Subject: Rover for field monitoring

Hello,

We run crop trials and want a small four-wheeled electric rover to carry our weather, crop and soil instruments along the rows, which our staff now walk. We would take 50 a year. Think of a mid-priced product: cost counts, but so does rearranging the instruments each season.

It works between rows, so it may be 550 mm wide, 650 mm long and 950 mm high at most, and must turn round within an 800 mm circle. It should clear 45 mm clods, do 4 km/h, climb 20 degrees, stand there unpowered, and run three hours on a charge. Two people lift it, so 45 kg is the limit; we then load up to 10 kg of extra instruments. Expect dust, wet soil, passing showers and 35 °C.

We have chosen these instruments:
a lidar, 103 mm across, with one 1/4-20 thread in its base and beams 15 degrees above and below level; a fixed camera on a 110 mm round base; a 312 x 162 mm monitor; wind speed and direction transmitters on 60 mm feet, which need clear air; light and climate sensors; a soil probe that staff take off and set by hand; and a computer with 75 mm VESA holes. With their network they draw about 60 W. The lidar must see the ground from 1.5 m ahead of itself.

It will get knocked. Allow 500 N when it runs into a post, 200 N sideways near its top, 150 N from a hand leaning over a wheel, and 100 N sideways on the camera.

The emergency stop should be at least 500 mm above the ground and leave the computer running. One person must be able to push a dead rover home. Staff change the battery in the field, with the rover on its wheels.

Regards

## Design

**What the field asks of each wheel**

I size the drive for the limit: 45 kg plus 10 kg of load, or 540 N. On 20 degrees with 210 mm tyres, each of four wheels needs 540 × sin 20° × 0.105 / 4 = 4.8 N m. The same figure holds for standing there without power. The 45 mm clods set the floor height, and the three hours set the battery.

**Turning inside 800 mm**

Steered front wheels scrub less. With a 295 mm wheelbase and 30 degrees of lock, though, the inner rear wheel runs on a radius of 295 / tan 30° = 511 mm, so the circle is far over 800 mm. A swinging tyre also needs 78 mm to each side of its pivot. At 550 mm overall that leaves a body 236 mm wide, and two 139 mm gearmotors no longer fit end to end.

So the wheels are fixed and the two sides run at different speeds. The rover turns about its middle, and the tyres' outer corners sweep a circle of about 660 mm. The track of 385 mm is wider than the wheelbase, which keeps the scrubbing torque down. With friction of 0.7, each wheel must push 0.7 × 540 × 295 / (4 × 385) = 72 N, or 7.6 N m. There is no suspension, so on rough ground a wheel can lift.

**Four drives that don't carry the rover**

Each wheel has a bought 24 V, 150 W brushless gearmotor at 25:1, rated at 9 N m with 20 N m for steps and hard turns. At 3,000 rpm the wheel turns at 120 rpm, or 1.3 m/s. A spring brake of 0.25 N m on the motor gives 0.25 × 25 = 6.25 N m at the wheel.

A wheel straight on the gearbox would save parts. But if a turn leaves the weight on two wheels, one carries 270 N and drags 189 N sideways at 105 mm radius. That is 20 N m, and the overhang adds 270 × 27 mm = 7 N m. I give these 27 N m to two 6003 bearings in a turned aluminium housing outside the wall. Their centres are 14 mm apart, so each sees about 2 kN, against a static rating of some 3.2 kN.

The gearmotor then rides on the keyed C45 axle. Four rubber-bushed screws take its torque, so its own bearings don't fight the wheel's.

**A steel tub for 50 a year**

A moulded body would not repay its tool at this volume. The tub is 2 mm DC01 steel, laser-cut and folded, 300 x 470 mm, with its floor 58 mm above ground. Aluminium would save about 3 kg, but the mass limit doesn't need it, and steel lets me spot-weld straps and brackets to the floor. End walls, deck and hatch come from the same sheet. The fenders, on which a hand may lean, are cut from 2 mm S355MC. All go to powder coating.

Behind the front wall lies a welded 15 mm square tube that takes the bumper's load to the tub's sides. With 500 N on the very tip of the bar, the nearer stay pushes with 0.95 kN. The tube alone then reaches about 230 MPa at its screw holes, just under its 235 MPa yield; the front wall, welded to it, takes a share.

Foam gaskets of 3 mm are squeezed to 2 mm on steel spacers, under deck, hatch and fuse door. The rear fan draws air in through a foam-backed grille. At an estimated 9 l/s, 100 W of losses warm it by 100 / (0.009 × 1.2 × 1005) = 9 K, less what the walls shed.

**Getting the battery out past the wheels**

A pack loaded from above would mean lifting off the instruments. The gap between the tyres is 295 - 210 = 85 mm, so a pack 62 mm wide slides out sideways with 11.5 mm to spare at each tyre. It plugs itself into a floating socket. A hatch on four M4 screws presses it home and comes off between the tyres too. The pack holds 24 V × 20 Ah = 480 Wh.

**A frame that changes each season**

A welded frame is stiffer and cheaper per metre, but every new instrument would need drilling. I use 20 mm slotted 6063 bar, sawn to length, with M5 screws and slot nuts. Two base rails carry four posts, with rails at 452 and 591 mm above ground. Shelves for computer and network are screwed to the base rails.

On top of the frame the lidar would look out at about 640 mm, and its lowest beam would meet the ground 2.4 m away. At the nose its window is centred at 340 mm, and the beam lands at 340 / tan 15° = 1.27 m. The price is a view to the rear that the frame blocks. Wind sensors take the front top corners. The monitor tilts toward someone standing behind.

**Stopping, and moving it dead**

The stop button stands 620 mm above ground on the rear top rail. One contact opens the drives' contactor and the other their enable line. Either lets the brakes close, and the computer has its own supply. For pushing, a knob in the rear wall pulls two Bowden cables, one for each axle, and a quarter turn holds all four brakes off.

**Leads, assembly and service**

Two dual motor drivers, contactor, converter and control board sit on a rubber-mounted tray, whose leads drop straight to the motors. Four glands take cables up through the deck, with loops below that let it lift 200 mm.

The tub is welded, coated and fitted with its nuts. Then come bumper and fenders, the supply, drives and wheels, the tray, the deck, and the frame from the bottom up. To reach the tray, unplug four leads, take out four M5 screws and lift the frame off. The deck has four screws of its own.

**Check against the brief**

- Size: met. It is 546 mm long and 823 mm high, and 458 mm wide over the fenders. With the wind vane's tail pointing sideways and the monitor's loose cable on the other side, it takes up about 515 mm.
- Turning circle: met, about 690 mm with that cable.
- Mass: met by estimate. I expect 35 kg; a sum of all pieces comes nearer 39 kg.
- Clearance: met, 53 mm under the rubber drain and 58 mm under the steel.
- Speed: met, 4.7 km/h.
- Slope: met on torque for climbing, 9 N m against 4.8 N m. Holding is to be tested: the brakes give 6.25 N m, but 20 % of scatter can leave 5.0 N m, barely enough with all four wheels on the ground. If one lifts, the other three brakes give 18.75 N m of the 19.4 needed, or 15 N m at worst, and only gear friction makes up the rest, so that case is to be tested too. A runaway can hurt someone, so two rubber wheel chocks come with the rover, to lie against its lower wheels when it parks on a slope. They are bought loose, and the model and its parts list leave them out. Stronger brakes could throw it over its nose in a stop downhill, and these still have to be tested for that. Grip depends on the soil.
- Three hours: missed as the pack ages. 480 Wh / 160 W is exactly 3 h, with no reserve, and the 160 W is an estimate. A pack also fades, to about 80 % by the end of its life, which leaves 0.8 × 480 / 160 = 2.4 h. So it must grow to 30 Ah: 0.8 × 24 × 30 / 160 = 3.6 h. That takes 42 cells instead of 28 and makes it longer, for which the tub has to be widened as below. How they fit into the 360 mm that the pack then has is still to be worked out.
- Extra 10 kg: met. At mid-shelf, 100 N over a 260 mm span gives about 50 MPa in 190 mm of its width, and 5052-H32 yields at about 190 MPa.
- Running into a post: met at the middle of the bar, where 250 N on each stay gives about 120 MPa in the tube, half its yield; to be tested at its tip, where the tube behind it has next to no margin.
- 200 N near the top: missed, as it tips the rover: 200 × 0.56 = 112 N m, against 39 × 9.81 × 0.22 = 84 N m from its weight. The rover must grow 100 mm wider down its middle, tub, bumper and frame alike, with vane, fenders and cables kept inside 550 mm, and be weighted low down to 45 kg: 45 × 9.81 × 0.27 = 119 N m. That is only 6 % over, so it has to be tested with a push, and the turning circle grows to about 740 mm. Each motor then stands 50 mm further from its driver's sockets, so tray, leads and brake cables have to be worked out anew. The frame itself is still to be tested. The front posts have no middle cross rail, and each foot screw sees about 1.6 kN; sway is the doubt.
- Hand over a wheel: met. If the 76 mm fender tab above the wheel takes it alone, 150 N at 79 mm from the wall gives about 230 MPa in its 2 mm, and 265 MPa across its screw holes. That may bend DC01 for good, so the fenders are of S355MC, which yields at 355 MPa, and have a sheet of their own.
- 100 N on the camera: to be tested. Pushed at its very front, its front screw sees about 200 N. The screw can take that, but it holds in the camera's plastic housing, in the thread for the sun shield, and the maker must be asked what that bears.
- Lidar view: met, 1.27 m.
- Instrument mounts: met, from the lidar's 1/4-20 screw to the computer's 75 mm holes. The probe comes off with two thumb screws.
- Clear air for the wind sensors: to be tested. They turn above the monitor, but the antenna stands close behind the cups.
- Emergency stop: met, 620 mm above the ground.
- Pushing it home: to be tested. The brakes come off, but the gearboxes still drag.
- Battery change: to be tested. The pack slides out freely, but the hatch has only 3.5 mm to spare at each tyre and about 3 mm under the fender, which mud may fill. It also needs a hex key.
- 35 °C: to be tested. I expect about 44 °C in the tub, and the drives are throttled from 50 °C.
- Dust, wet soil and showers: to be tested for the tub, whose grille and fan are open to the air, and missed above the deck. Computer, switch, router and terminal strip stand open for easy changes and need a cover. Its shape has to be worked out round the camera's base, which hangs down to just above the terminal strip's leads, and round the sensors' leads, with enough air for the computer's 25 W.
- Cost: not costed. Before release it needs prices for 50 a year, and a target from the buyer to hold them against.

**Open points**

The model that follows has none of this yet.
- Holding up its release: width and weight, pack, rain cover and prices.

design.py (build123d, millimetres) builds the pieces and their assembly, and ends with product, the parts list, where each made piece names the folder of its shop programs. Its other words: bodies: what moves as one, the first standing still; joins: how the copies of a body hold; joints: a tree, each at 0 in the pose drawn; holds_by: the pair that keeps a setting, or hand, or load; couples: gears, screws, belts and cables; rolls: how it runs on the floor; springs: their two ends; cables: drawn only; order: each copy with the way it comes from, and how far; show: about six seconds of the product at work; comes_out: pulls right out; along: threaded on before the wire is fixed; carries: the load of its use; yearly: how many are made in a year; spec: the ratings, loads, sizes and flows of such a product; drives: what moves each axis; tools: tool points with their payload; unit: two parts of one bought reducer or screw. Part 1 of 4:

FILE: design.py
"""Field monitoring rover: a skid-steered four-wheel chassis with a sensor frame. Nose toward -y, computer side toward +x."""

from contextlib import contextmanager
from math import cos, degrees, radians, sin, tan

from build123d import *


# ---------------------------------------------------------------- sizes
# Tub and deck
BODY_W, BODY_L = 300, 470
FLOOR_Z = 58
DECK_Z = 226
SHEET, THIN = 2, 1.5
DECK_FLAT, SLOPE, SLOPE_L = 186, 35, 60  # the rear slope mirrors the front
GASKET_T, GASKET_GAP, GASKET_W, DECK_SPACER = 3, 2, 14, (5.3, 8)  # foam, squeezed by a third down to the spacers
FLANGE_W, LIP, EAR_W, EAR_L = 18, 14, 16, 59
RELIEF = SHEET / 2  # at each end of the tub's flanges, as wide as it reaches past the bend; welded shut
DOOR_SPACER, DOOR_LAP = (4.3, 7), 14
DRAIN_AT, DRAIN_D = (-120, 210), 10
SIDE_X, END_Y = BODY_W / 2, BODY_L / 2
TUB_TOP = DECK_Z - SHEET - GASKET_GAP
WALL_TOP = DECK_Z - (END_Y - DECK_FLAT) * tan(radians(SLOPE)) - (SHEET + GASKET_GAP) / cos(radians(SLOPE))
GRILLE_W, GRILLE_SLOT, GRILLE_Z = 128, 4, (107, 135, 144, 153)
WING_SLOT_X, WING_SLOT_W = 98, 44  # the lowest slot runs on under each lamp
MAT_W, MAT_H, MAT_T = 144, 28, 3
MATS = [(0, 146), (-MAT_W / 2, 102), (MAT_W / 2, 102)]  # x and z
LAMP_X, LAMP_Z, LAMP_W, LAMP_H = 97, 140, 24, 13
PANEL_W, PANEL_H = 88, 48
SWITCH_PANEL_X, START_PANEL_X = 72, -27
MAIN_X, MAIN_D = 44, 22
BUTTON_X, BUTTON_D = (77, 96), 12
START_X, START_D = 1, 16
CHARGE_AT, RELEASE_AT, RELEASE_D, RELEASE_L = (118, 100), (130, 150), 16, 40  # x and z on the rear wall
FAN_AT, FAN, FAN_T, FAN_BORE, FAN_PITCH, FAN_HUB, FAN_BLADES = (66, 148), 60, 25, 57, 50, 30, 7
LOUVRE, LOUVRE_T, LOUVRE_SEAT, SLAT_PITCH, SLAT_T = 64, 10, 3, 9, 1.2
GLANDS, GLAND_BORE = [(35 * k - 115, 75) for k in range(4)], 6  # each is closed on one cable

# Fenders and bumper
FENDER_Z, FENDER_DIP, FENDER_OUT = 222, 160, 229
FENDER_FLAT, FENDER_END, FENDER_CORNER = (97, 192), 51, 10
TAB_H, TAB_HOLE, TAB_LONG, TAB_SHORT, TAB_PITCH = 20, 13, 76, 40, 54
BUMPER_Y, BUMPER_Z, BUMPER_D, BUMPER_TAP = -279, 124, 20, 11
BUMPER_STRAIGHT, BUMPER_R, BUMPER_SWEEP, BUMPER_TAIL = 124, 150, 16, 45
SLEEVE_D, SLEEVE_BORE, SLEEVE_SEAM, BUMPER_CAP = 29, 19.4, 1.5, 14
STAY_X, STAY_D = 52, 14
BEAM, BEAM_WALL, BEAM_L = 15, 2, BODY_W - 2 * SHEET  # takes the bumper's load to the tub's sides

# Wheels; the pieces of a drive are measured outward along z from the tub's side
WHEELBASE, TRACK, TYRE_D, TYRE_W, TREAD_BLOCKS = 295, 385, 210, 60, 24
AXLE_Z, WHEEL_MID = TYRE_D / 2, TRACK / 2 - SIDE_X
RIM_INSIDE = [(0, 1.5), (48.8, 1.5), (49.5, 19), (57, 22), (59, 26)]  # 4 inch bead seat; the halves meet flat, and so make a closed bed for the tube
RIM_BEND, RIM_BORE, WHEEL_PCD, RIM_PCD = 2, 28.4, 46, 72
VALVE_R, VALVE_Z, VALVE_HOLE, VALVE_ANGLE = 40.5, 9, 8, 45
WHEEL_BEARING = (17, 35, 10)  # 6003
CLIP_AT, CLIP_T, CLIP_GROOVE = 1.5, 1.5, (37, 1.6)  # DIN 472 for a 35 mm bore
SHIM = (25, 34.9, 0.5)  # DIN 988, picked to leave the outer rings under 0.1 of end float
BEARING_AT, SPACER_L = CLIP_AT + CLIP_T + SHIM[2], 4
BEARING_END = BEARING_AT + 2 * WHEEL_BEARING[2] + SPACER_L
SEAL = (22, 32, 5)  # DIN 3760
HOUSING_D, HOUSING_FLANGE, HOUSING_PCD, BARREL_D, HOUSING_L = 88, 8, 72, 46, BEARING_END + 1 + SEAL[2]
HOUSING_NOSE = (38, 4)  # diameter and length; it clears the tips of the wheel's screws
HUB_D, HUB_FLANGE, HUB_PILOT, HUB_END = 60, 6.5, 28, 47
HUB_FACE = WHEEL_MID - THIN
AXLE_D, AXLE_PLAY, JOURNAL_D, COLLAR_D, COLLAR_T, AXLE_START, AXLE_TAP = 14, 0.03, 17.01, 22, 3, -23, 33
KEY_W, KEY_L, KEY_SEAT, SEAT_W, KEYWAY_TO, KEYS_AT = 5, 16, 3, 4.98, 9.3, (-13, 37)  # DIN 6885 with a P9 seat
AXLE_SCREW, AXLE_WASHER = 6, (6.4, 22, 4)  # drawn up to 7 kN, which keeps the hub shut on its shoulder to 30 N m
SCREW_WAY = (6.4, 19)  # the thread lies beyond the keyseat, and the long screw keeps its preload
# Each gear motor rides on its axle, and four rubber-bushed pins take its torque, so the wheel's load stays in the housing
BUSH_D, BUSH_BORE, BUSH_LIP_D, BUSH_LIP, BUSH_GAP, PILOT_GAP = 11, 7, 14, 2.4, 2, 1  # each lip is squeezed down to the gap
SLEEVE_L, BUSH_WASHER = SHEET + HOUSING_FLANGE + 2 * BUSH_GAP, (5.3, 15, 1.2)
MOTOR_X = SIDE_X - BUSH_GAP  # the gear motor's own pieces are measured from here
GEAR_FLANGE, GEAR_PILOT, PILOT_END, GEAR_PCD, GEAR_BORE_END, GEAR_RATIO = 60, 50, 1, 70, -22, 25
GEAR_END, MOTOR_END, BRAKE_END, ENCODER_END, ROTOR_D = -62, -102, -124, -138, 8
# A brake gives 6.3 N m at its wheel, and 10 at most with gear friction and 20 % of scatter.
BRAKE_D, BRAKE_TORQUE = 50, 0.25  # N m
LEVER_AT, LEVER_T, LEVER_L, LEVER_W, LEVER_PIN, LEVER_LEAN = -107, 4, 52, 11, 3, 30  # the brake's hand release leans from upright toward the rover's middle
LEVER_TRAVEL, RELEASE_SLACK, BOWDEN_R = 7, 4, 50  # at each lever's tip; what the adjusters leave in each cable; the cables' one bend
RELEASE_PULL = 2 * LEVER_TRAVEL + RELEASE_SLACK
RETURN_AT, RETURN_D, RETURN_WIRE, RETURN_L, RETURN_FREE = 35, 8, 0.8, 12, 15.5  # the lever's return spring, 11 to 25 N
LUG_Z = LEVER_AT - LEVER_T / 2 - RETURN_L
ADJUSTER_AT, ADJUSTER_SHANK, ADJUSTER_HEAD, ADJUSTER_SEAT = 8, 14, 8, 2
MOTOR_SOCKETS = {"motor": (-95, 18, 38), "brake": (-117, 8, 31), "encoder": (-132, 12, 27)}  # place along the axis, width and height

BATTERY, BATTERY_GROOVE, BATTERY_PLUG = (260, 62, 78), (10, 4), (12, 20, 38)  # a drawer, which leaves toward -x between the tyres
BATTERY_PINS, PIN_ROOT = {-11: 8, 0: 4, 11: 8}, 7  # height and diameter of plus, charge and minus
BATTERY_GRIP, GRIP_BAR = (20, 48, 50), 8  # a pocket in its end, with a bar to pull it by
MAXI_FUSE, BLADE_FUSE, FUSE_PROUD, FUSE_GRIP = (22, 9, 29), (12, 5, 19), 5, 0.04
PACK_FUSES = {"Pack fuse": (-20, MAXI_FUSE), "Charge fuse": (20, BLADE_FUSE)}  # in the pack's nose, ahead of its contacts
DUCT, DUCT_AT, DUCT_WALL, DUCT_PITCH = (32, 72, 12.5), (119, WHEELBASE / 2), 1.2, 9  # keeps the pack's leads off the steel, under the rear motor
PAN_LIP, PAN_X, PAD_T, FELT_T, FELT_GAP, BATTERY_PLAY = 18, (-145, 100), 8, 4, 3.5, 0.5
BATTERY_Z = FLOOR_Z + SHEET + THIN + PAD_T + BATTERY[2] / 2
BATTERY_X, HATCH_X = -SIDE_X, -SIDE_X - GASKET_GAP
OPENING, HATCH_H, HATCH_R, HATCH_SCREWS = (BATTERY[1] + 2, BATTERY[2] + 2), 93, TYRE_D / 2 + 3.5, (78, 77)
SOCKET, SOCKET_PITCH, BRACKET_FOOT = (24, 28, 46), 58, 26
SOCKET_X = BATTERY_X + BATTERY[0] + SOCKET[0]
STRAP_X, STRAP_Y, STRAP_W, STRAP_FOOT = 90, 72.5, 26, 24
STRAP_TOP = BATTERY_Z + BATTERY[2] / 2 + FELT_GAP + SHEET
MOUNT_Y, MOUNT_D, MOUNT_H = 56, 15, 10  # their studs stand beside the pack
TRAY_W, TRAY_L, TRAY_Z, WAY_D = 250, 230, STRAP_TOP + MOUNT_H, 28
DRIVER, DRIVER_Y, DRIVER_HOLES = (130, 60, 28), 85, (116, 46)
DRIVER_SOCKETS, DRIVER_SOCKET_L, DRIVER_SOCKET_Z = {"return": -38, "plus": -12, "bus": 38}, 8, 10
CONTACTOR, CONTACTOR_AT, CONTACTOR_HOLES, CONTACTOR_STUDS = (38, 50, 36), (97, 88), (0, 36), (20, 28)
CONVERTER, CONVERTER_X, CONVERTER_HOLES = (52, 74, 28), 95, (0, 60)
BOARD, BOARD_X, BOARD_HOLES, STANDOFF_L = (90, 70, 1.6), -87, (82, 62), 8
BOARD_PLUGS = {"supply": (-26, -29), "buttons": (-12, -29), "stop": (3, -28), "lamps": (28, -29), "coil": (38, -8), "drivers": (24, 29), "computer": (7, 29), "remote": (-7, 29),
               "release": (16, -29), "fan": (-13, 19)}
FUSES, FUSES_AT, FUSES_HOLES, FUSE_WINDOW = (90, 50, 24), (-45, 186, 112), (76, 0), (110, 76)  # behind a door in the rear wall
FUSE_OUTLETS = {name: 12 * (k - 3) for k, name in enumerate(("front drive", "rear drive", "rear return", "front return", "converter return", "board return", "auxiliary"))}
FUSE_INLETS = {name: 11 * (k - 1.5) for k, name in enumerate(("plus", "minus", "pack charge", "socket charge"))}

# Frame
BAR, SLOT, SLOT_LIP, SLOT_WIDE, SLOT_DEEP, WEB, CORE, BAR_R = 20, 6.2, 1.8, 11, 6.1, 1.5, 4.2, 1.5  # 20 series, slot 6
FRAME_L, FRAME_H, FRAME_Y, OVERHANG = 310, 365, 11, 35
BASE_L, CROSS_L, SIDE_L, POST_L = FRAME_L + 2 * OVERHANG, BODY_W - 2 * BAR, FRAME_L - 2 * BAR, FRAME_H - BAR
RAIL_X, BASE_TOP, TOP_Z, MID_TOP = SIDE_X - BAR / 2, DECK_Z + BAR, DECK_Z + FRAME_H, 452
POST_AT, END_RAIL_AT = (FRAME_L - BAR) / 2, (BASE_L - BAR) / 2
FRONT_Y, REAR_Y, NOSE_Y = FRAME_Y - POST_AT, FRAME_Y + POST_AT, FRAME_Y - END_RAIL_AT
FRAME_SCREWS = (-126, 126)  # along the base rail, clear of shelf and bridge: with these four out and the glands' four leads unplugged, the frame lifts off
DECK_SCREWS = (-60, 60)  # hold the deck by itself; their heads locate the base rails
MID_CROSS_Y, TOP_CROSS_Y = -32, 13
SINK_D, SINK_DEEP, END_TAP = 9, 6.5, 15
CORNER, CORNER_WALL, CORNER_HOLE, CORNER_TABS, CORNER_TAB = 28, 4.5, 16, (5.5, 25.5), (3, 6, 1.5)

# Shelves and boxes
SHELF_WING, SHELF_SCREW, SHELF_GAP = 220, 98, 2
INPUTS, INPUTS_AT, INPUTS_HOLES = (82, 86, 42), (107, -36), (0, 66)
PLUG, PLUG_AT, PLUG_GRIP = (44, 3, 15), (16, 24), 0.04
SWITCH, SWITCH_AT, SWITCH_HOLES = (100, 64, 26), (-60, -20), (84, 0)
NAVIGATOR, NAVIGATOR_AT, NAVIGATOR_HOLES = (44, 44, 20), (26, -20), (30, 0)
INTERFACE, INTERFACE_AT = (98, 78, 35), (137, -20)
BRIDGE_Y, BRIDGE_L, BRIDGE_TOP, BRIDGE_SCREW, BRIDGE_WAY = 83, 90, 355, 36, 50
ROUTER, ROUTER_X, ROUTER_HOLES = (110, 80, 24), -50, (94, 0)
STRIP, STRIP_AT, STRIP_HOLES, STRIP_POLE = (28, 72, 14), (122, 76), (0, 48), 10
STRIP_WAYS = {name: 8 * k - 28 for k, name in enumerate(("computer", "lidar", "inputs", "switch", "router", "feed", "camera", "display"))}
COMPUTER, COMPUTER_Z, VESA = (110, 110, 40), 305, 75  # VESA 75

# Lidar, probe, camera
LIDAR_Y, LIDAR_Z, LIDAR_D, LIDAR_H, LIDAR_WINDOW, LIDAR_PINS = -168, 299, 103, 72, (23, 59), 89
LIDAR_PLATE_T, LIDAR_WING, RISER_X = 6, (76, 34), 22
RISER_L = LIDAR_Z - LIDAR_PLATE_T - BASE_TOP
PROBE_X, PROBE_Z, PROBE_PLATE, PROBE_DROP, GUSSET_TIP = -37, BASE_TOP, (48, 56), 19, 8
PROBE_SCREWS, PROBE_FIXINGS, PROBE_SPARE_HOLE = [(-12, -41), (8, -41)], (-13, 11), (-1, -21)
THUMB_D, THUMB_H, THUMB_L = 12, 8, 8
PRONGS_X, PRONGS_Z, PRONG_PITCH, PRONG_D = 9, -27, 10.5, 10
PROBE_COIL_AT, PROBE_COIL_R, PROBE_TURNS = (-78, -114), 32, 7  # 1.4 m of spare lead on the shelf
CAMERA_Y, CAMERA_Z, CAMERA_W, CAMERA_R = -215, 503, 88, 17
BEZEL_L, CAMERA_L, SHIELD_T = 52, 225, 3
DRUM_X, DRUM_Z, DRUM_D, DRUM_Y, DRUM_PCD = 50, 459, 110, 42, 84
CAMERA_PLATE_T, CAMERA_EAR = 3, 66
DRUM_BACK = REAR_Y - BAR / 2 - CAMERA_PLATE_T

# On the top rails
DISPLAY, DISPLAY_AT, DISPLAY_TILT = (312, 162, 10), (0, 39, 671), 28
HUMP, HUMP_Y, HUMP_SCREWS = (254, 100, 20), 20, (45, 85)
SCREEN, SCREEN_ROOM, SCREEN_BED = (286, 140, 1.2), 1, 0.8
CHEEK_T, CHEEK_SCREWS = 3, (92, 116)
CLIMATE, CLIMATE_AT, CLIMATE_HOLES, CLIMATE_EAR = (110, 74, 37), (10, 2), (70, 0), 68
CLIMATE_SCREW_Y, CLIMATE_STUB = -12, (-44, -26)
LIGHT_X, LIGHT_D, LIGHT_SCREW, LIGHT_FIXING, LIGHT_LIFT = -8, 48, 15, 16, 2
ANTENNA_AT, ANTENNA_H = (116, 5), 230
ANTENNA_SCREWS = [(RAIL_X, -12), (RAIL_X, 26)]
STOP, STOP_AT, STOP_HOLES, STOP_STROKE = (64, 64, 48), (-86, 219, 547), (48, 0), 5  # behind the display, free to a palm from above
STOP_PLATE_T, STOP_FIXINGS = 3, (-20, 20)

# Wind sensors, measured up from their feet
FOOT_D, FOOT_T, FOOT_HOLES = 60, 3, 32
WIND_X, WIND_Y = RAIL_X - FOOT_HOLES / 2, FRONT_Y + FOOT_HOLES / 2
NECK_D, NECK_TOP, TUBE_D, TUBE_TOP = 30, 13, 35, 68
SOCKET_Z, SOCKET_ANGLE, SOCKET_D = 41, 55, 12  # M12 x 1
HEAD_D, HEAD_TOP, LIP_D, LIP_TOP = 39, 86, 30, 94
SPINDLE_D, SPINDLE_COLLAR, SPINDLE_Z = 8, 13, (76, 81)
CAP_Z, CAP_TOP, SKIRT_D, SKIRT_TOP, CAP_PCD = 90, 111, 32, 96, 24
CUP_D, CUP_T, CUP_FLAT, CUP_R, CUP_ANGLE, SPIDER_T = 55, 1.5, 4, 77, 214, 3
VANE_ANGLE, VANE_BOSS, VANE_BOSS_TOP, ROD_Z, ROD_D = 106, 30, 118, 119, 7
ROD_NOSE, ROD_TAIL, FIN_START = -93, 52, 19
FIN = [(FIN_START, -3), (120, -3), (144, 52), (84, 52), (56, 17), (FIN_START, 17)]
WEIGHT_D, WEIGHT_L, WEIGHT_AT = 13, 32, -49

# Standard parts
PITCH = {3: 0.5, 4: 0.7, 5: 0.8, 6: 1}
CLEAR = {3: 3.4, 4: 4.5, 5: 5.5, 6: 6.6}
CAP_HEAD = {4: (7, 3), 5: (8.5, 4), 6: (10, 5), 6.35: (9.5, 4.8)}
BUTTON_HEAD = {3: (5.7, 1.65, 2), 4: (7.6, 2.2, 2.5), 5: (9.5, 2.75, 3), 6: (10.5, 3.3, 4)}
PAN_HEAD = {3: (5.6, 2.4)}
CLINCH = {4: (7.9, 5.4), 5: (8.7, 6.4)}
STANDOFF_D, WASHER = 4.2, (5.3, 10, 1)

X, Y, Z = Vector(1, 0, 0), Vector(0, 1, 0), Vector(0, 0, 1)
SIDES = (1, -1)
CUT = Mode.SUBTRACT
ON_BASE = (Align.CENTER, Align.CENTER, Align.MIN)


# ---------------------------------------------------------------- features and patterns
def facing(at, way, across=None):
    """A place whose z points along way."""
    return Location(Plane(origin=at, z_dir=way, x_dir=across))


def polar(r, angle):
    return (r * cos(radians(angle)), r * sin(radians(angle)))


def bolt_circle(d, count, start=0):
    return [polar(d / 2, start + 360 * k / count) for k in range(count)]


def grid(pitch, centre=(0, 0)):
    """Two or four points, pitch apart in x and y."""
    return sorted({(centre[0] + i * pitch[0] / 2, centre[1] + j * pitch[1] / 2) for i in SIDES for j in SIDES})


def block(x, y, z, mode=Mode.ADD):
    """A box between two values on each axis."""
    with Locations((sum(x) / 2, sum(y) / 2, sum(z) / 2)):
        Box(abs(x[1] - x[0]), abs(y[1] - y[0]), abs(z[1] - z[0]), mode=mode)


def pegs(points, way, d, length, mode=Mode.ADD):
    """Cylinders that start at the points and run along way."""
    with Locations(*[facing(point, way) for point in points]):
        Cylinder(d / 2, length, align=ON_BASE, mode=mode)


def holes(points, way, d, depth):
    pegs(points, way, d, depth, CUT)


def disc(d, z0, z1, mode=Mode.ADD):
    pegs([(0, 0, z0)], Z, d, z1 - z0, mode)


def on(z, points):
    return [(x, y, z) for x, y in points]


def outline(plane, points, radius=0):
    with BuildSketch(plane) as sketch:
        with BuildLine():
            Polyline(*points, close=True)
        make_face()
        if radius:
            fillet(sketch.vertices(), radius)
    return sketch.sketch


def rounded(plane, width, height, radius, centre=(0, 0)):
    with BuildSketch(plane) as sketch:
        with Locations(centre):
            RectangleRounded(width, height, radius)
    return sketch.sketch


def hexagon(z, across_flats):
    with BuildSketch(Plane.XY.offset(z)) as sketch:
        RegularPolygon(across_flats / 2, 6, major_radius=False)
    return sketch.sketch


def turned(profile, mode=Mode.ADD):
    """Revolves a closed list of (diameter, z) about z."""
    revolve(outline(Plane.XZ, [(d / 2, z) for d, z in profile]), Axis.Z, mode=mode)


def folded(plane, points, thickness, radius=None):
    """The section of a bent strip: points follow one face, and the metal lies to their left."""
    radius, face = radius or thickness, [Vector(*point) for point in points]
    ways = [(b - a).normalized() for a, b in zip(face, face[1:])]
    lefts = [Z.cross(way) for way in ways]
    back = [p + (a + b) * (thickness / (1 + a.dot(b))) for p, a, b in zip(face, lefts[:1] + lefts, lefts + lefts[-1:])]
    with BuildSketch(plane) as sketch:
        with BuildLine():
            Polyline(*face, *back[::-1], close=True)
        make_face()
        for k, (a, b) in enumerate(zip(ways, ways[1:]), 1):
            inner, outer = (back[k], face[k]) if a.cross(b).Z > 0 else (face[k], back[k])
            fillet(sketch.vertices().sort_by_distance(inner)[0], radius)
            fillet(sketch.vertices().sort_by_distance(outer)[0], radius + thickness)
    return sketch.sketch


def slope(end, top=DECK_Z):
    """The middle of the deck's front (-1) or rear (+1) slope."""
    run, drop = polar(SLOPE_L / 2, SLOPE)
    return Plane((0, end * (DECK_FLAT + run), top - drop), X, (0, end * sin(radians(SLOPE)), cos(radians(SLOPE))))


def lip(end, reach=END_Y, top=WALL_TOP):
    """The top of an end wall's lip, with y up the slope."""
    return Plane((0, end * reach, top), -end * X, slope(end).z_dir)


def between_ears(plane, start, ear):
    return rounded(plane, BODY_W - 2 * SHEET - 2 * ear, 2 * EAR_L, 4, (0, start + EAR_L))


def fender_tabs():
    """Each tab of a fender: a plane on the fender's top with x toward the wheel, its length, and its screws along it."""
    tabs = []
    for end in SIDES:
        tabs.append((Plane((0, end * sum(FENDER_FLAT) / 2, FENDER_Z), X, Z), TAB_LONG, (-TAB_PITCH / 2, TAB_PITCH / 2)))
        normal = (0, end * (FENDER_DIP - FENDER_Z), FENDER_FLAT[0])
        tabs.append((Plane((0, end * FENDER_FLAT[0] / 2, (FENDER_Z + FENDER_DIP) / 2), X, normal), TAB_SHORT, (0,)))
    return tabs


FENDER_SCREWS = [tuple(plane.from_local_coords((0, y, -TAB_HOLE)))[1:] for plane, _, screws in fender_tabs() for y in screws]
FRAME_HOLES, DECK_HOLES = ([(side * RAIL_X, FRAME_Y + y) for side in SIDES for y in screws] for screws in (FRAME_SCREWS, DECK_SCREWS))
HATCH_HOLES = grid(HATCH_SCREWS)
DOOR_HOLES = grid((FUSE_WINDOW[0] + DOOR_LAP, FUSE_WINDOW[1] - DOOR_LAP))
MOUNTS = grid((2 * STRAP_X, 2 * MOUNT_Y))
GEAR_HOLES = bolt_circle(GEAR_PCD, 4, 45)
HOUSING_HOLES = bolt_circle(HOUSING_PCD, 4)
WHEEL_HOLES = bolt_circle(WHEEL_PCD, 4, 45)
RIM_HOLES = bolt_circle(RIM_PCD, 4, 45)  # these keep the rim's halves together when the wheel is off
HATCH_PLACE = facing((HATCH_X, 0, BATTERY_Z), -X, -Y)
FUSES_PLACE = facing(FUSES_AT, Y, -X)
FAN_PLACE = facing((FAN_AT[0], END_Y, FAN_AT[1]), Y, -X)
FAN_HOLES = grid((FAN_PITCH, FAN_PITCH))
DOOR_PLACE = facing((FUSES_AT[0], END_Y + GASKET_GAP, FUSES_AT[2]), Y, -X)
BOARD_PLACE = Pos(BOARD_X, 0, TRAY_Z + STANDOFF_L) * Rot(0, 0, 90)
BOARD_POSTS = grid(BOARD_HOLES[::-1], (BOARD_X, 0))
DISPLAY_PLACE = Pos(DISPLAY_AT) * Rot(-DISPLAY_TILT, 0, 0)


def on_display(y, z):
    """(y, z) on the rover of a point that is given on the display."""
    return tuple((DISPLAY_PLACE * Pos(0, y, z)).position)[1:]


# ---------------------------------------------------------------- body
def make_tub():
    top, edge = TUB_TOP - FLOOR_Z, SIDE_X - FLANGE_W
    shoulder, end = top - 2 * SHEET - RELIEF, WALL_TOP - FLOOR_Z
    knee = END_Y - (shoulder - end) / tan(radians(SLOPE))
    with BuildPart() as tub:
        extrude(folded(Plane.XZ, [(-edge, top), (-SIDE_X, top), (-SIDE_X, 0), (SIDE_X, 0), (SIDE_X, top), (edge, top)], SHEET), END_Y, both=True)
        for s in SIDES:
            corner = [(DECK_FLAT - RELIEF, top), (DECK_FLAT - RELIEF, shoulder), (knee, shoulder), (END_Y, end), (END_Y, top)]
            extrude(outline(Plane.YZ, [(s * y, z) for y, z in corner]), SIDE_X, both=True, mode=CUT)
            peak = [(DECK_FLAT, shoulder), (knee, shoulder), (DECK_FLAT, shoulder + (knee - DECK_FLAT) * tan(radians(SLOPE)))]  # the sides follow the ears up to the flanges
            for x in (-SIDE_X, SIDE_X - SHEET):
                extrude(outline(Plane.YZ.offset(x), [(s * y, z) for y, z in peak]), SHEET, dir=X)
        axles = [(-SIDE_X, s * WHEELBASE / 2, AXLE_Z - FLOOR_Z) for s in SIDES]
        holes(axles, X, GEAR_PILOT + 2 * PILOT_GAP, BODY_W)
        holes([(x, y + u, z + v) for x, y, z in axles for u, v in GEAR_HOLES], X, BUSH_D, BODY_W)
        holes([(x, y + u, z + v) for x, y, z in axles for u, v in HOUSING_HOLES], X, CLINCH[5][1], BODY_W)
        holes([(-SIDE_X, y, z - FLOOR_Z) for y, z in FENDER_SCREWS], X, CLINCH[4][1], BODY_W)
        holes(on(top, FRAME_HOLES + DECK_HOLES), -Z, CLINCH[5][1], SHEET)
        holes(on(0, [DRAIN_AT]), Z, DRAIN_D, SHEET)
        with BuildSketch(Plane((-SIDE_X, 0, BATTERY_Z - FLOOR_Z), Y, X)):  # the battery's opening
            RectangleRounded(*OPENING, 5)
            with Locations((0, BATTERY[2] / 2 + 1)):
                RectangleRounded(BATTERY_GROOVE[0] - 2, 2 * BATTERY_GROOVE[1], 1, mode=CUT)  # this tongue lets the pack in one way up only
            with Locations(*HATCH_HOLES):
                Circle(CLINCH[4][1] / 2)
        extrude(amount=SHEET, mode=CUT)
    return tub.part


def end_wall():
    """Its outer face is y = 0 and it stands on z = 0; the lip and its two ears lean toward +y, under the deck's slope."""
    top = WALL_TOP - FLOOR_Z - SHEET
    run, rise = polar(EAR_L, SLOPE)
    with BuildPart() as wall:
        extrude(folded(Plane.YZ, [(run, top + rise), (0, top), (0, 0)], SHEET), SIDE_X - SHEET, both=True)
        extrude(between_ears(lip(-1, 0, top), LIP, EAR_W), -SHEET, mode=CUT)
        fillet(wall.edges().filter_by(Axis.Y).group_by(Axis.Z)[0], SHEET)
    return wall.part


def make_rear_wall():
    """With the fuses' window and holes for the fan, the charging socket and the brake release"""
    floor = FLOOR_Z + SHEET
    with BuildPart() as wall:
        add(end_wall())
        with BuildSketch(Plane.XZ):
            with Locations((-FUSES_AT[0], FUSES_AT[2] - floor)):
                RectangleRounded(*FUSE_WINDOW, 6)
                with Locations(*DOOR_HOLES):
                    Circle(CLINCH[4][1] / 2)
            with Locations((-FAN_AT[0], FAN_AT[1] - floor)):
                Circle(FAN_BORE / 2)
                with Locations(*FAN_HOLES):
                    Circle(CLEAR[4] / 2)
            for (x, z), d in ((CHARGE_AT, START_D), (RELEASE_AT, RELEASE_D)):
                with Locations((-x, z - floor)):
                    Circle((d + 0.3) / 2)
        extrude(amount=-SHEET, mode=CUT)
    return wall.part


def make_front_wall():
    floor = FLOOR_Z + SHEET
    with BuildPart() as wall:
        add(end_wall())
        with BuildSketch(Plane.XZ):
            with Locations(*[(0, z - floor) for z in GRILLE_Z]):
                SlotOverall(GRILLE_W, GRILLE_SLOT)
            with Locations(*[(s * WING_SLOT_X, GRILLE_Z[0] - floor) for s in SIDES]):
                SlotOverall(WING_SLOT_W, GRILLE_SLOT)
            with Locations(*[(s * LAMP_X, LAMP_Z - floor) for s in SIDES]):
                RectangleRounded(LAMP_W + 0.6, LAMP_H + 0.6, 2)
            with Locations(*[(s * STAY_X, BUMPER_Z - floor) for s in SIDES]):
                Circle(CLEAR[6] / 2)
        extrude(amount=-SHEET, mode=CUT)
    return wall.part


def make_grille_mat():
    """Filter foam behind the grille"""
    with BuildPart() as mat:
        extrude(rounded(Plane.XY, MAT_W, MAT_H, 4), MAT_T)
    return mat.part


def make_fan_frame():
    """It blows toward +z, and its outlet is z = 0"""
    with BuildPart() as frame:
        extrude(rounded(Plane.XY, FAN, FAN, 4), -FAN_T)
        disc(FAN_BORE, -FAN_T, 0, CUT)
        disc(FAN_HUB, -3, 0)
        disc(FAN_HUB - 6, -18, -3)  # stator
        with Locations((0, 0, -1.5)):
            with PolarLocations(FAN_BORE / 4 + 1, 4, 45):
                Box(FAN_BORE / 2, 2.5, 3)
        disc(3.05, -18, -4, CUT)
        holes(on(0, FAN_HOLES), -Z, CLEAR[4], FAN_T)
    return frame.part


def make_fan_rotor():
    with BuildPart() as rotor:
        with Locations((0, 0, -14)):
            with PolarLocations(20, FAN_BLADES):
                Box(14, 17, 1.2, rotation=(50, 0, 0))
        disc(FAN_HUB, 2 - FAN_T, -4)
        disc(FAN_HUB - 5, -18.05, -4, CUT)
        disc(3, -19, -4.05)
    return rotor.part


def make_fan_louvre():
    """Its slats slope down and outward, against rain and fingers"""
    with BuildPart() as louvre:
        with Locations(*[(0, SLAT_PITCH * (k - 2.5), LOUVRE_T / 2) for k in range(6)]):
            Box(FAN, 2 * LOUVRE_T, SLAT_T, rotation=(-45, 0, 0))
        disc(FAN_BORE + 2, 0, LOUVRE_T, Mode.INTERSECT)
        with BuildSketch():
            RectangleRounded(LOUVRE, LOUVRE, 5)
            Circle(FAN_BORE / 2, mode=CUT)
        extrude(amount=LOUVRE_T)
        holes(on(0, FAN_HOLES), Z, CLEAR[4], LOUVRE_T)
        holes(on(LOUVRE_SEAT, FAN_HOLES), Z, 8, LOUVRE_T)
    return louvre.part


def make_deck():
    run, drop = polar(SLOPE_L, SLOPE)
    front = slope(-1, 0)
    with BuildPart() as deck:
        extrude(folded(Plane.YZ, [(DECK_FLAT + run, -drop), (DECK_FLAT, 0), (-DECK_FLAT, 0), (-DECK_FLAT - run, -drop)], SHEET), SIDE_X, both=True)
        holes(on(0, FRAME_HOLES + DECK_HOLES), -Z, CLEAR[5], SHEET)
        holes(on(0, GLANDS), -Z, 16.3, SHEET)
        for x, d in [(MAIN_X, MAIN_D), (START_X, START_D), *[(x, BUTTON_D) for x in BUTTON_X]]:
            holes([front.from_local_coords((x, 0, 0))], -front.z_dir, d + 0.3, SHEET)
    return deck.part


def make_side_gasket():
    """Its origin lies on the line of the deck's screws"""
    with BuildPart() as gasket:
        extrude(rounded(Plane.XY, GASKET_W, 2 * DECK_FLAT, 0.5, (SIDE_X - FLANGE_W + GASKET_W / 2 - RAIL_X, 0)), GASKET_T)
        holes([(0, FRAME_Y + y, 0) for y in FRAME_SCREWS + DECK_SCREWS], Z, DECK_SPACER[1], GASKET_T)
    return gasket.part


def make_end_gasket():
    """On lip and ears; its ends press against those of the side gaskets"""
    start, end = 2 * SHEET, EAR_L + 2.5
    with BuildPart() as gasket:
        extrude(rounded(Plane.XY, BODY_W - 2 * SHEET, end - start, 0.5, (0, (start + end) / 2)), GASKET_T)
        extrude(between_ears(Plane.XY, LIP, EAR_W), GASKET_T, mode=CUT)
    return gasket.part


def make_switch_panel():
    with BuildPart() as panel:
        extrude(rounded(Plane.XY, PANEL_W, PANEL_H, 2), THIN)
        holes([(MAIN_X - SWITCH_PANEL_X, 0, 0)], Z, MAIN_D + 0.3, THIN)
        holes([(x - SWITCH_PANEL_X, 0, 0) for x in BUTTON_X], Z, BUTTON_D + 0.3, THIN)
    return panel.part


def make_start_panel():
    with BuildPart() as panel:
        extrude(rounded(Plane.XY, PANEL_W, PANEL_H, 2), THIN)
        holes([(START_X - START_PANEL_X, 0, 0)], Z, START_D + 0.3, THIN)
    return panel.part


def make_fender():
    """The faces of its tabs are x = 0."""
    run, drop = polar(FENDER_END, SLOPE)
    half = [(FENDER_FLAT[1] + run, FENDER_Z - drop), (FENDER_FLAT[1], FENDER_Z), (FENDER_FLAT[0], FENDER_Z)]
    line = half + [(0, FENDER_DIP)] + [(-y, z) for y, z in half[::-1]]
    width = FENDER_OUT - SIDE_X
    with BuildPart() as fender:
        extrude(folded(Plane.YZ.offset(2 * SHEET), line, SHEET), width - 2 * SHEET, dir=X)
        tips = [edge for edge in fender.edges() if abs(edge.length - SHEET) < 0.01 and abs(edge.center().Y) > FENDER_FLAT[1] + run - SHEET]
        fillet(tips, FENDER_CORNER)
        for plane, length, screws in fender_tabs():
            section = Plane(plane.origin, X, -plane.y_dir)
            extrude(folded(section, [(4 * SHEET, 0), (0, 0), (0, -TAB_H)], SHEET), length / 2, both=True)
            holes([plane.from_local_coords((0, y, -TAB_HOLE)) for y in screws], X, CLEAR[4], SHEET)
    return fender.part


def bumper_path(tail):
    """The bumper's centre line; its ends sweep back toward +y."""
    with BuildLine() as path:
        Line((-BUMPER_STRAIGHT / 2, 0), (BUMPER_STRAIGHT / 2, 0))
        bend = JernArc((BUMPER_STRAIGHT / 2, 0), (1, 0), BUMPER_R, BUMPER_SWEEP)
        end = PolarLine(bend @ 1, tail, BUMPER_SWEEP)
        mirror([bend, end], Plane.YZ)
    return Wire(path.edges())


def bumper_ring(path, outside, inside=0):
    with BuildSketch(Plane(path @ 0, Z, path % 0)) as ring:
        Circle(outside / 2)
        if inside:  # the sleeve, with its seam along the top
            Circle(inside / 2, mode=CUT)
            with Locations((outside / 2, 0)):
                Circle(SLEEVE_SEAM / 2, mode=CUT)
    return ring.sketch


def make_bumper_bar():
    path = bumper_path(BUMPER_TAIL)
    with BuildPart() as rod:
        sweep(bumper_ring(path, BUMPER_D), path)
        mouths = [(s * STAY_X, BUMPER_D / 2, 0) for s in SIDES]
        holes(mouths, -Y, 6, BUMPER_TAP)
        holes(mouths, -Y, 5, BUMPER_TAP + 2)
    return rod.part


def make_bumper_beam():
    with BuildPart() as beam:
        extrude(rounded(Plane.YZ, BEAM, BEAM, BEAM_WALL + 1), BEAM_L / 2, both=True)
        extrude(rounded(Plane.YZ, BEAM - 2 * BEAM_WALL, BEAM - 2 * BEAM_WALL, 1), BEAM_L / 2, both=True, mode=CUT)
        holes([(s * STAY_X, -BEAM / 2, 0) for s in SIDES], Y, CLEAR[6], BEAM)
    return beam.part


def make_bumper_sleeve():
    path = bumper_path(BUMPER_TAIL - BUMPER_CAP)
    with BuildPart() as sleeve:
        sweep(bumper_ring(path, SLEEVE_D, SLEEVE_BORE), path)
        holes([(s * STAY_X, 0, 0) for s in SIDES], Y, STAY_D + 1, SLEEVE_D)
    return sleeve.part


def make_bumper_cap():
    with BuildPart() as cap:
        disc(SLEEVE_D + 1, -BUMPER_CAP, 2.5)
        fillet(cap.edges().sort_by(Axis.Z)[-1], 2)
        disc(BUMPER_D, -BUMPER_CAP, 0, CUT)
    return cap.part


STAY_REACH = -BUMPER_Y - END_Y
STAY_L = STAY_REACH - 7.5
STAY_PROFILE = [(CLEAR[6], 0), (STAY_D - 1, 0), (STAY_D, 0.5), (STAY_D, STAY_L), (CLEAR[6], STAY_L)]


def make_bumper_stay():
    with BuildPart() as stay:
        turned(STAY_PROFILE)
        holes([(-STAY_D, 0, STAY_REACH)], X, BUMPER_D, 2 * STAY_D)
    return stay.part


# ---------------------------------------------------------------- wheel and drive
FIT_D = AXLE_D - AXLE_PLAY
AXLE_END, JOURNAL_END = HUB_END - 0.5, BEARING_END - 0.3
AXLE_INNER = [(FIT_D - 1, AXLE_START), (FIT_D, AXLE_START + 0.5), (FIT_D, BEARING_AT - COLLAR_T), (COLLAR_D, BEARING_AT - COLLAR_T)]
AXLE_OUTER = [(FIT_D - 1, AXLE_END), (FIT_D, AXLE_END - 0.5), (FIT_D, JOURNAL_END), (JOURNAL_D - 1, JOURNAL_END), (JOURNAL_D, JOURNAL_END - 0.8), (JOURNAL_D, BEARING_AT), (COLLAR_D, BEARING_AT)]


def key_shape(width, z):
    with BuildSketch(Plane.YZ.offset(AXLE_D / 2 - KEY_SEAT)) as shape:
        with Locations((0, z)):
            SlotCenterToCenter(KEY_L - KEY_W, width, rotation=90)
    return shape.sketch


def make_axle():
    with BuildPart() as axle:
        turned([(0, AXLE_START), *AXLE_INNER, *AXLE_OUTER[::-1], (0, AXLE_END)])
        for z in KEYS_AT:
            extrude(key_shape(SEAT_W, z), KEY_SEAT, mode=CUT)
        disc(SCREW_WAY[0], AXLE_END - SCREW_WAY[1], AXLE_END, CUT)
        disc(AXLE_SCREW, AXLE_END - AXLE_TAP, AXLE_END, CUT)
        disc(AXLE_SCREW - PITCH[AXLE_SCREW], AXLE_END - AXLE_TAP - 2, AXLE_END, CUT)
    return axle.part


def make_key():
    with BuildPart() as key:
        extrude(key_shape(KEY_W, 0), KEY_W)
    return key.part


NOSE_ROOT = HOUSING_L - HOUSING_NOSE[1]
HOUSING_OUTSIDE = [(HOUSING_NOSE[0] - 1, HOUSING_L), (HOUSING_NOSE[0], HOUSING_L - 0.5), (HOUSING_NOSE[0], NOSE_ROOT), (BARREL_D - 2, NOSE_ROOT), (BARREL_D, NOSE_ROOT - 1),
                   (BARREL_D, HOUSING_FLANGE), (HOUSING_D - 1, HOUSING_FLANGE), (HOUSING_D, HOUSING_FLANGE - 0.5)]
HOUSING_RIM = [(HOUSING_D - 1, 0), (HOUSING_D, 0.5)]
HOUSING_BORE = [(WHEEL_BEARING[1] + 0.8, 0), (WHEEL_BEARING[1], 0.4), (WHEEL_BEARING[1], BEARING_END), (SEAL[1], BEARING_END), (SEAL[1], HOUSING_L)]


def make_bearing_housing():
    """Its shoulder and a circlip shut the outer rings in"""
    with BuildPart() as housing:
        turned([*HOUSING_OUTSIDE, *HOUSING_RIM[::-1], *HOUSING_BORE])
        disc(CLIP_GROOVE[0], CLIP_AT, CLIP_AT + CLIP_GROOVE[1], CUT)
        holes(on(0, HOUSING_HOLES), Z, CLEAR[5], HOUSING_FLANGE)
        holes(on(0, GEAR_HOLES), Z, BUSH_D, HOUSING_FLANGE)
    return housing.part


def make_circlip():
    with BuildPart() as clip:
        with BuildSketch():
            Circle(CLIP_GROOVE[0] / 2)
            with Locations((0.6, 0)):
                Circle(15.7, mode=CUT)
            with Locations((15, 4), (15, -4)):
                Circle(2.5)
                Circle(1, mode=CUT)
            with Locations((16, 0)):
                Rectangle(10, 4, mode=CUT)
        extrude(amount=CLIP_T)
    return clip.part


def make_motor_bush():
    """Its lip lies on z = 0; two of them meet in each hole of wall and housing"""
    with BuildPart() as bush:
        disc(BUSH_LIP_D, 0, BUSH_LIP)
        disc(BUSH_D, -(SHEET + HOUSING_FLANGE) / 2, 0)
        chamfer(bush.edges().sort_by(Axis.Z)[0], 0.5)
        disc(BUSH_BORE, -HOUSING_FLANGE, BUSH_LIP, CUT)
    return bush.part


HUB_BOSS = [(SEAL[0] - 1, BEARING_END), (SEAL[0], BEARING_END + 1), (SEAL[0], HUB_FACE - HUB_FLANGE), (HUB_D - 1, HUB_FACE - HUB_FLANGE), (HUB_D, HUB_FACE - HUB_FLANGE + 0.5)]
HUB_NOSE = [(HUB_PILOT - 2, HUB_END), (HUB_PILOT, HUB_END - 1), (HUB_PILOT, HUB_FACE), (HUB_D - 1, HUB_FACE), (HUB_D, HUB_FACE - 0.5)]
HUB_BORE = [(AXLE_D + 0.8, BEARING_END), (AXLE_D, BEARING_END + 0.4), (AXLE_D, HUB_END)]


def make_hub():
    with BuildPart() as hub:
        turned([*HUB_BOSS, *HUB_NOSE[::-1], *HUB_BORE[::-1]])
        block((0, KEYWAY_TO), (-KEY_W / 2, KEY_W / 2), (BEARING_END, HUB_END), CUT)
        holes(on(HUB_FACE, WHEEL_HOLES), -Z, 6, HUB_FLANGE)
    return hub.part


INNER_SPACER, OUTER_SPACER = (17.2, COLLAR_D, SPACER_L), (30, 34.8, SPACER_L)


def make_ring(bore, outside, length):
    with BuildPart() as ring:
        disc(outside, 0, length)
        disc(bore, 0, length, CUT)
    return ring.part


def make_inner_spacer():
    return make_ring(*INNER_SPACER)


def make_outer_spacer():
    return make_ring(*OUTER_SPACER)


def make_axle_washer():
    return make_ring(*AXLE_WASHER)


def rim_section():
    return folded(Plane.XZ, [(RIM_BORE / 2, THIN), *RIM_INSIDE[1:]][::-1], THIN, RIM_BEND)


def make_inner_rim_half():
    with BuildPart() as rim:
        revolve(rim_section(), Axis.Z)
        holes(on(0, WHEEL_HOLES), Z, CLEAR[6], THIN)
        holes(on(0, RIM_HOLES), Z, CLEAR[4], THIN)
    return rim.part


def make_rim_half():
    """The outer half, with the valve's hole."""
    with BuildPart() as rim:
        add(make_inner_rim_half())
        holes([(VALVE_R, 0, VALVE_Z)], X, VALVE_HOLE, 14)
    return rim.part


def make_tyre():
    """8 x 2.50-4 block tyre with its tube, rim band and bent valve."""
    r, w = TYRE_D / 2, TYRE_W / 2
    with BuildPart() as tyre:
        with BuildSketch(Plane.XZ) as section:
            with BuildLine():
                bead = Polyline((49.1, 0), (49.7, 16), (51.6, 18.2), (58.2, 20.8), (60.8, 26))  # 2 % under the seat
                wall = ThreePointArc(bead @ 1, (78, w), (r - 9, w - 4))
                shoulder = RadiusArc(wall @ 1, (r - 2, w - 13), 13)
                crown = TangentArc((r, 0), shoulder @ 1, tangent=(0, 1))
                mirror([bead, wall, shoulder, crown], Plane.XZ)
            make_face()
            with Locations((76, 0)):
                RectangleRounded(38, 44, 17, mode=CUT)
            with Locations((r, 9), (r, -9)):
                Rectangle(8, 3, mode=CUT)
        revolve(axis=Axis.Z)
        for s in SIDES:
            with Locations((0, 0, s * (w / 2 + 6))):
                with PolarLocations(r, TREAD_BLOCKS, start_angle=90 * s / TREAD_BLOCKS):
                    Box(12, 5, w - 8, rotation=(s * 15, 0, 0), mode=CUT)
            with Locations((0, 0, s * w)):
                with PolarLocations(r - 8, TREAD_BLOCKS, start_angle=90 * s / TREAD_BLOCKS + 2 * s):
                    Box(16, 5, 12, mode=CUT)
        pegs([(VALVE_R - 3.5, 0, VALVE_Z)], X, 7, 16)
        pegs([(VALVE_R, 0, VALVE_Z)], Z, 6, 14 - VALVE_Z)
        pegs([(VALVE_R, 0, 14)], Z, 7.5, 10)
    return tyre.part


def make_gear_case():
    with BuildPart() as case:
        disc(GEAR_FLANGE - 2, GEAR_END, -SHEET)
        for z, thickness in ((-SHEET - 12, 12), (GEAR_END, 6)):
            extrude(rounded(Plane.XY.offset(z), GEAR_FLANGE, GEAR_FLANGE, 4), thickness)
        disc(GEAR_PILOT, -SHEET, PILOT_END)
        chamfer(case.edges().sort_by(Axis.Z)[-1], 0.5)
        disc(30, -24, PILOT_END, CUT)
        disc(48, GEAR_END + 6, -24, CUT)
        disc(14, GEAR_END, -24, CUT)
        holes(on(-SHEET, GEAR_HOLES), -Z, 5, 12)
    return case.part


def make_planet_carrier():
    with BuildPart() as carrier:
        disc(29.95, -24.05, -1.5)
        disc(46, GEAR_END + 6.05, -24.05)
        disc(AXLE_D, GEAR_BORE_END, 0, CUT)
        half = KEY_W / 2 + 0.025  # D10 keyway
        block((0, KEYWAY_TO), (-half, half), (GEAR_BORE_END, 0), CUT)
        chamfer(carrier.faces().sort_by(Axis.Z)[-1].inner_wires()[0].edges(), 0.8)
        disc(ROTOR_D + 1, GEAR_END, -42, CUT)
    return carrier.part


def motor_socket(name):
    z, width, height = MOTOR_SOCKETS[name]
    block((-width / 2, width / 2), (height - 9, height), (z - 4, z + 4))


def make_motor_stator():
    with BuildPart() as stator:
        disc(GEAR_FLANGE, MOTOR_END, GEAR_END)
        chamfer(stator.edges().sort_by(Axis.Z)[0], 1.5)
        disc(54, MOTOR_END + 5, GEAR_END - 5, CUT)
        disc(ROTOR_D + 0.05, MOTOR_END, GEAR_END, CUT)
        motor_socket("motor")  # phases and Hall sensors
    return stator.part


def make_motor_winding():
    with BuildPart() as winding:
        disc(54, MOTOR_END + 7, GEAR_END - 7)
        disc(31, MOTOR_END, GEAR_END, CUT)
        with Locations((0, 0, (MOTOR_END + GEAR_END) / 2)):
            with PolarLocations(18, 12):
                Box(12, 2, 30, mode=CUT)
    return winding.part


def make_motor_rotor():
    with BuildPart() as rotor:
        disc(ROTOR_D, ENCODER_END + 3, -43)
        disc(30, MOTOR_END + 5.05, GEAR_END - 5.05)
    return rotor.part


def make_brake_coil():
    """It takes its lever leaning either way, and the lug at its tail seats the return spring."""
    seats = [polar(RETURN_AT, 90 + s * LEVER_LEAN) for s in SIDES]
    with BuildPart() as brake:
        disc(BRAKE_D, BRAKE_END, MOTOR_END)
        extrude(rounded(Plane.XY.offset(BRAKE_END), 46, 26, 5, (0, 23)), LUG_Z - BRAKE_END)
        pegs(on(LUG_Z, seats), Z, RETURN_D - 2, 1.5)
        disc(42, MOTOR_END - 5, MOTOR_END, CUT)
        disc(ROTOR_D + 2, BRAKE_END, MOTOR_END, CUT)
        motor_socket("brake")
        for x, y in bolt_circle(BRAKE_D, 2, LEVER_LEAN) + bolt_circle(BRAKE_D, 2, -LEVER_LEAN):
            holes([(x, y, LEVER_AT)], Vector(-x, -y), LEVER_PIN + 0.05, 3)
    return brake.part


def make_release_lever():
    """A yoke that pivots about y on the brake; its tip, toward +x, is drawn toward -z to lift the spring."""
    inside = BRAKE_D / 2 + 1
    with BuildPart() as lever:
        with BuildSketch(Plane.XY.offset(-LEVER_T / 2)):
            Circle(inside + 4)
            with Locations((LEVER_L / 2, 0)):
                SlotCenterToCenter(LEVER_L, LEVER_W)
            Circle(inside, mode=CUT)
            with Locations((-LEVER_PIN, 0)):
                Rectangle(BRAKE_D, 2 * BRAKE_D, align=(Align.MAX, Align.CENTER), mode=CUT)
            with Locations((LEVER_L, 0)):
                Circle(5 / 2, mode=CUT)
        extrude(amount=LEVER_T)
        pegs([(RETURN_AT, 0, -LEVER_T / 2)], -Z, RETURN_D - 2, 1.5)
        for s in SIDES:
            pegs([(0, s * (inside + 1), 0)], -s * Y, LEVER_PIN, 4.95)
    return lever.part


def make_cable_adjuster():
    """M5; its cup takes the sheath's ferrule on a left lever, and the wire's nipple on a right one."""
    with BuildPart() as adjuster:
        turned([(2, -ADJUSTER_SHANK), (5, -ADJUSTER_SHANK), (5, 0), (8, 0), (8, ADJUSTER_HEAD), (5.2, ADJUSTER_HEAD), (5.2, ADJUSTER_SEAT), (2, ADJUSTER_SEAT)])
    return adjuster.part


def make_encoder():
    with BuildPart() as encoder:
        disc(40, ENCODER_END, BRAKE_END)
        fillet(encoder.edges().sort_by(Axis.Z)[0], 2)
        disc(35, ENCODER_END + 2, BRAKE_END, CUT)
        motor_socket("encoder")
    return encoder.part

# ---------------------------------------------------------------- battery, fuses and tray
def hatch_shape():
    """Waisted beside the tyres."""
    with BuildSketch() as shape:
        Rectangle(WHEELBASE - HATCH_R, HATCH_H)
        with Locations(*grid((WHEELBASE, 0), (0, AXLE_Z - BATTERY_Z))):
            Circle(HATCH_R, mode=CUT)
        fillet(shape.vertices(), 3)
    return shape.sketch


def make_hatch():
    """It keeps the pack in its socket."""
    with BuildPart() as hatch:
        extrude(hatch_shape(), SHEET)
        holes(on(0, HATCH_HOLES), Z, CLEAR[4], SHEET)
    return hatch.part


def make_hatch_gasket():
    """It seals round the opening, and presses the pack home."""
    with BuildPart() as gasket:
        extrude(hatch_shape(), GASKET_T)
        holes(on(0, HATCH_HOLES), Z, DOOR_SPACER[1], GASKET_T)
    return gasket.part


def door_shape():
    return rounded(Plane.XY, FUSE_WINDOW[0] + 2 * DOOR_LAP, FUSE_WINDOW[1] + 1.5 * DOOR_LAP, 8)


def make_fuse_door():
    with BuildPart() as door:
        extrude(door_shape(), SHEET)
        holes(on(0, DOOR_HOLES), Z, CLEAR[4], SHEET)
    return door.part


def make_door_gasket():
    with BuildPart() as gasket:
        extrude(door_shape(), GASKET_T)
        extrude(rounded(Plane.XY, *FUSE_WINDOW, 6), GASKET_T, mode=CUT)
        holes(on(0, DOOR_HOLES), Z, DOOR_SPACER[1], GASKET_T)
    return gasket.part


def floor_bracket(width, height):
    """An angle whose foot is welded to the floor; the foot runs toward +y from the face y = 0."""
    extrude(folded(Plane.YZ, [(-SHEET, height), (-SHEET, 0), (BRACKET_FOOT, 0)], SHEET), width / 2, both=True)


def make_fuse_plate():
    z = FUSES_AT[2] - FLOOR_Z - SHEET
    with BuildPart() as plate:
        floor_bracket(FUSES[0], z + FUSES[1] / 2)
        holes([(x, 0, z) for x, _ in grid(FUSES_HOLES)], -Y, CLEAR[4], SHEET)
    return plate.part


def make_socket_bracket():
    z = BATTERY_Z - FLOOR_Z - SHEET
    with BuildPart() as bracket:
        floor_bracket(BATTERY[1], z + SOCKET_PITCH / 2 + 8)
        holes([(0, 0, z + s * SOCKET_PITCH / 2) for s in SIDES], -Y, CLINCH[4][1], SHEET)
    return bracket.part


def make_battery_pan():
    """The channel that guides the pack."""
    y = BATTERY[1] / 2 + BATTERY_PLAY + THIN
    with BuildPart() as pan:
        extrude(folded(Plane.YZ.offset(PAN_X[0]), [(-y, PAN_LIP), (-y, 0), (y, 0), (y, PAN_LIP)], THIN), PAN_X[1] - PAN_X[0], dir=X)
    return pan.part


def make_battery_pad():
    with BuildPart() as pad:
        extrude(rounded(Plane.XY, PAN_X[1] - PAN_X[0], BATTERY[1] - 10, 5, (sum(PAN_X) / 2, 0)), PAD_T)
    return pad.part


def make_strap_pad():
    with BuildPart() as pad:
        extrude(rounded(Plane.XY, STRAP_W, BATTERY[1] - 10, 3), FELT_T)
    return pad.part


def make_battery_strap():
    top, toe = STRAP_TOP - SHEET - FLOOR_Z - SHEET, STRAP_Y + STRAP_FOOT
    leg = STRAP_Y - SHEET
    with BuildPart() as strap:
        extrude(folded(Plane.YZ, [(-toe, 0), (-leg, 0), (-leg, top), (leg, top), (leg, 0), (toe, 0)], SHEET), STRAP_W / 2, both=True)
        holes([(0, s * MOUNT_Y, top) for s in SIDES], Z, CLINCH[4][1], SHEET)
    return strap.part


TRAY_UNITS = [("Motor driver", (0, -DRIVER_Y), DRIVER_HOLES), ("Motor driver", (0, DRIVER_Y), DRIVER_HOLES), ("Contactor", CONTACTOR_AT, CONTACTOR_HOLES), ("Converter", (CONVERTER_X, 0), CONVERTER_HOLES)]


def make_tray():
    with BuildPart() as tray:
        extrude(rounded(Plane.XY, TRAY_W, TRAY_L, 8), SHEET)
        holes(on(0, MOUNTS + [point for _, at, pitch in TRAY_UNITS for point in grid(pitch, at)]), Z, CLEAR[4], SHEET)
        holes(on(0, BOARD_POSTS), Z, STANDOFF_D, SHEET)
    return tray.part


def make_control_board():
    with BuildPart() as board:
        extrude(rounded(Plane.XY, *BOARD[:2], 3), BOARD[2])
        holes(on(0, grid(BOARD_HOLES)), Z, 3.2, BOARD[2])
    return board.part


def case(size, radius, screws=None):
    """The body of a bought box that stands on z = 0, with M4 holes below."""
    extrude(rounded(Plane.XY, *size[:2], radius), size[2])
    if screws:
        holes(on(0, grid(screws)), Z, 4, 8)


def make_battery():
    """It runs along x, from the hatch at x = 0 to its plug."""
    length, width, height = BATTERY
    with BuildPart() as battery:
        extrude(rounded(Plane.YZ, width, height, 5), length)
        chamfer(battery.edges().group_by(Axis.X)[-1], 3)
        block((0, length), (-BATTERY_GROOVE[0] / 2, BATTERY_GROOVE[0] / 2), (height / 2 - BATTERY_GROOVE[1], height / 2), CUT)
        extrude(rounded(Plane.YZ.offset(length), *BATTERY_PLUG[1:], 4), BATTERY_PLUG[0])
        chamfer(battery.edges().group_by(Axis.X)[-1], 2)
        for z, d in BATTERY_PINS.items():
            holes([(length, 0, z)], X, d, BATTERY_PLUG[0])
        extrude(rounded(Plane.YZ, *BATTERY_GRIP[1:], 6), BATTERY_GRIP[0], mode=CUT)
        pegs([(GRIP_BAR / 2 + 0.5, -BATTERY_GRIP[1] / 2, 0)], Y, GRIP_BAR, BATTERY_GRIP[1])
        for y, (deep, wide, high) in PACK_FUSES.values():
            block((length + FUSE_PROUD - deep, length), (y - wide / 2, y + wide / 2), (-high / 2, high / 2), CUT)
    return battery.part


def make_fuse(deep, wide, high):
    """Its head is x = 0, and it plugs in toward -x."""
    with BuildPart() as fuse:
        block((-deep, 0), (-wide / 2, wide / 2 + FUSE_GRIP), (-high / 2, high / 2))
    return fuse.part


def make_cable_duct():
    width, length, height = DUCT
    with BuildPart() as duct:
        extrude(rounded(Plane.XZ, width, height, 1.5, (0, height / 2)), length / 2, both=True)
        extrude(rounded(Plane.XZ, width - 2 * DUCT_WALL, height - 2 * DUCT_WALL, 0.5, (0, height / 2)), length / 2, both=True, mode=CUT)
    return duct.part


def make_socket_pin(d):
    """A contact of the battery's socket, with its terminal toward +y."""
    with BuildPart() as pin:
        pegs([(d / 2 - PIN_ROOT, 0, 0)], -X, d, SOCKET[0] - 2 - PIN_ROOT + d / 2)
        pegs([(-PIN_ROOT, 0, 0)], Y, 0.8 * d, SOCKET[1] / 2 + 3)
    return pin.part


def make_battery_socket():
    """Its back is x = 0, and it opens toward -x."""
    depth, width, height = SOCKET
    with BuildPart() as socket:
        extrude(rounded(Plane.YZ, width, height, 3), -depth)
        extrude(rounded(Plane.YZ, 20, SOCKET_PITCH + 12, 4), -4)
        extrude(rounded(Plane.YZ.offset(-depth), BATTERY_PLUG[1] + 1, BATTERY_PLUG[2] + 1, 4.5), BATTERY_PLUG[0] + 1, mode=CUT)
        for z, d in BATTERY_PINS.items():
            with Locations((0, 0, z)):
                add(make_socket_pin(d), mode=CUT)
        holes([(0, 0, s * SOCKET_PITCH / 2) for s in SIDES], -X, CLEAR[4], 4)
    return socket.part


def make_rubber_mount():
    with BuildPart() as mount:
        disc(MOUNT_D, 0, MOUNT_H)
        disc(4, -6, 0)
        disc(4, MOUNT_H - 5, MOUNT_H, CUT)
    return mount.part


def make_motor_driver():
    """Motor sockets face -y, supply and bus sockets +y."""
    with BuildPart() as driver:
        case(DRIVER, 2, DRIVER_HOLES)
        with Locations((0, 0, DRIVER[2])):
            with GridLocations(7, 1, 17, 1):  # the fins run with the fan's air
                Box(3.5, DRIVER[1], 12, mode=CUT)
        z = (DRIVER_SOCKET_Z - 5, DRIVER_SOCKET_Z + 5)
        for place, width, _ in MOTOR_SOCKETS.values():
            for x in (MOTOR_X + place, -MOTOR_X - place):
                block((x - width / 2, x + width / 2), (-DRIVER[1] / 2 - DRIVER_SOCKET_L, -DRIVER[1] / 2), z)
        for x in DRIVER_SOCKETS.values():
            block((x - 9, x + 9), (DRIVER[1] / 2, DRIVER[1] / 2 + DRIVER_SOCKET_L), z)
    return driver.part
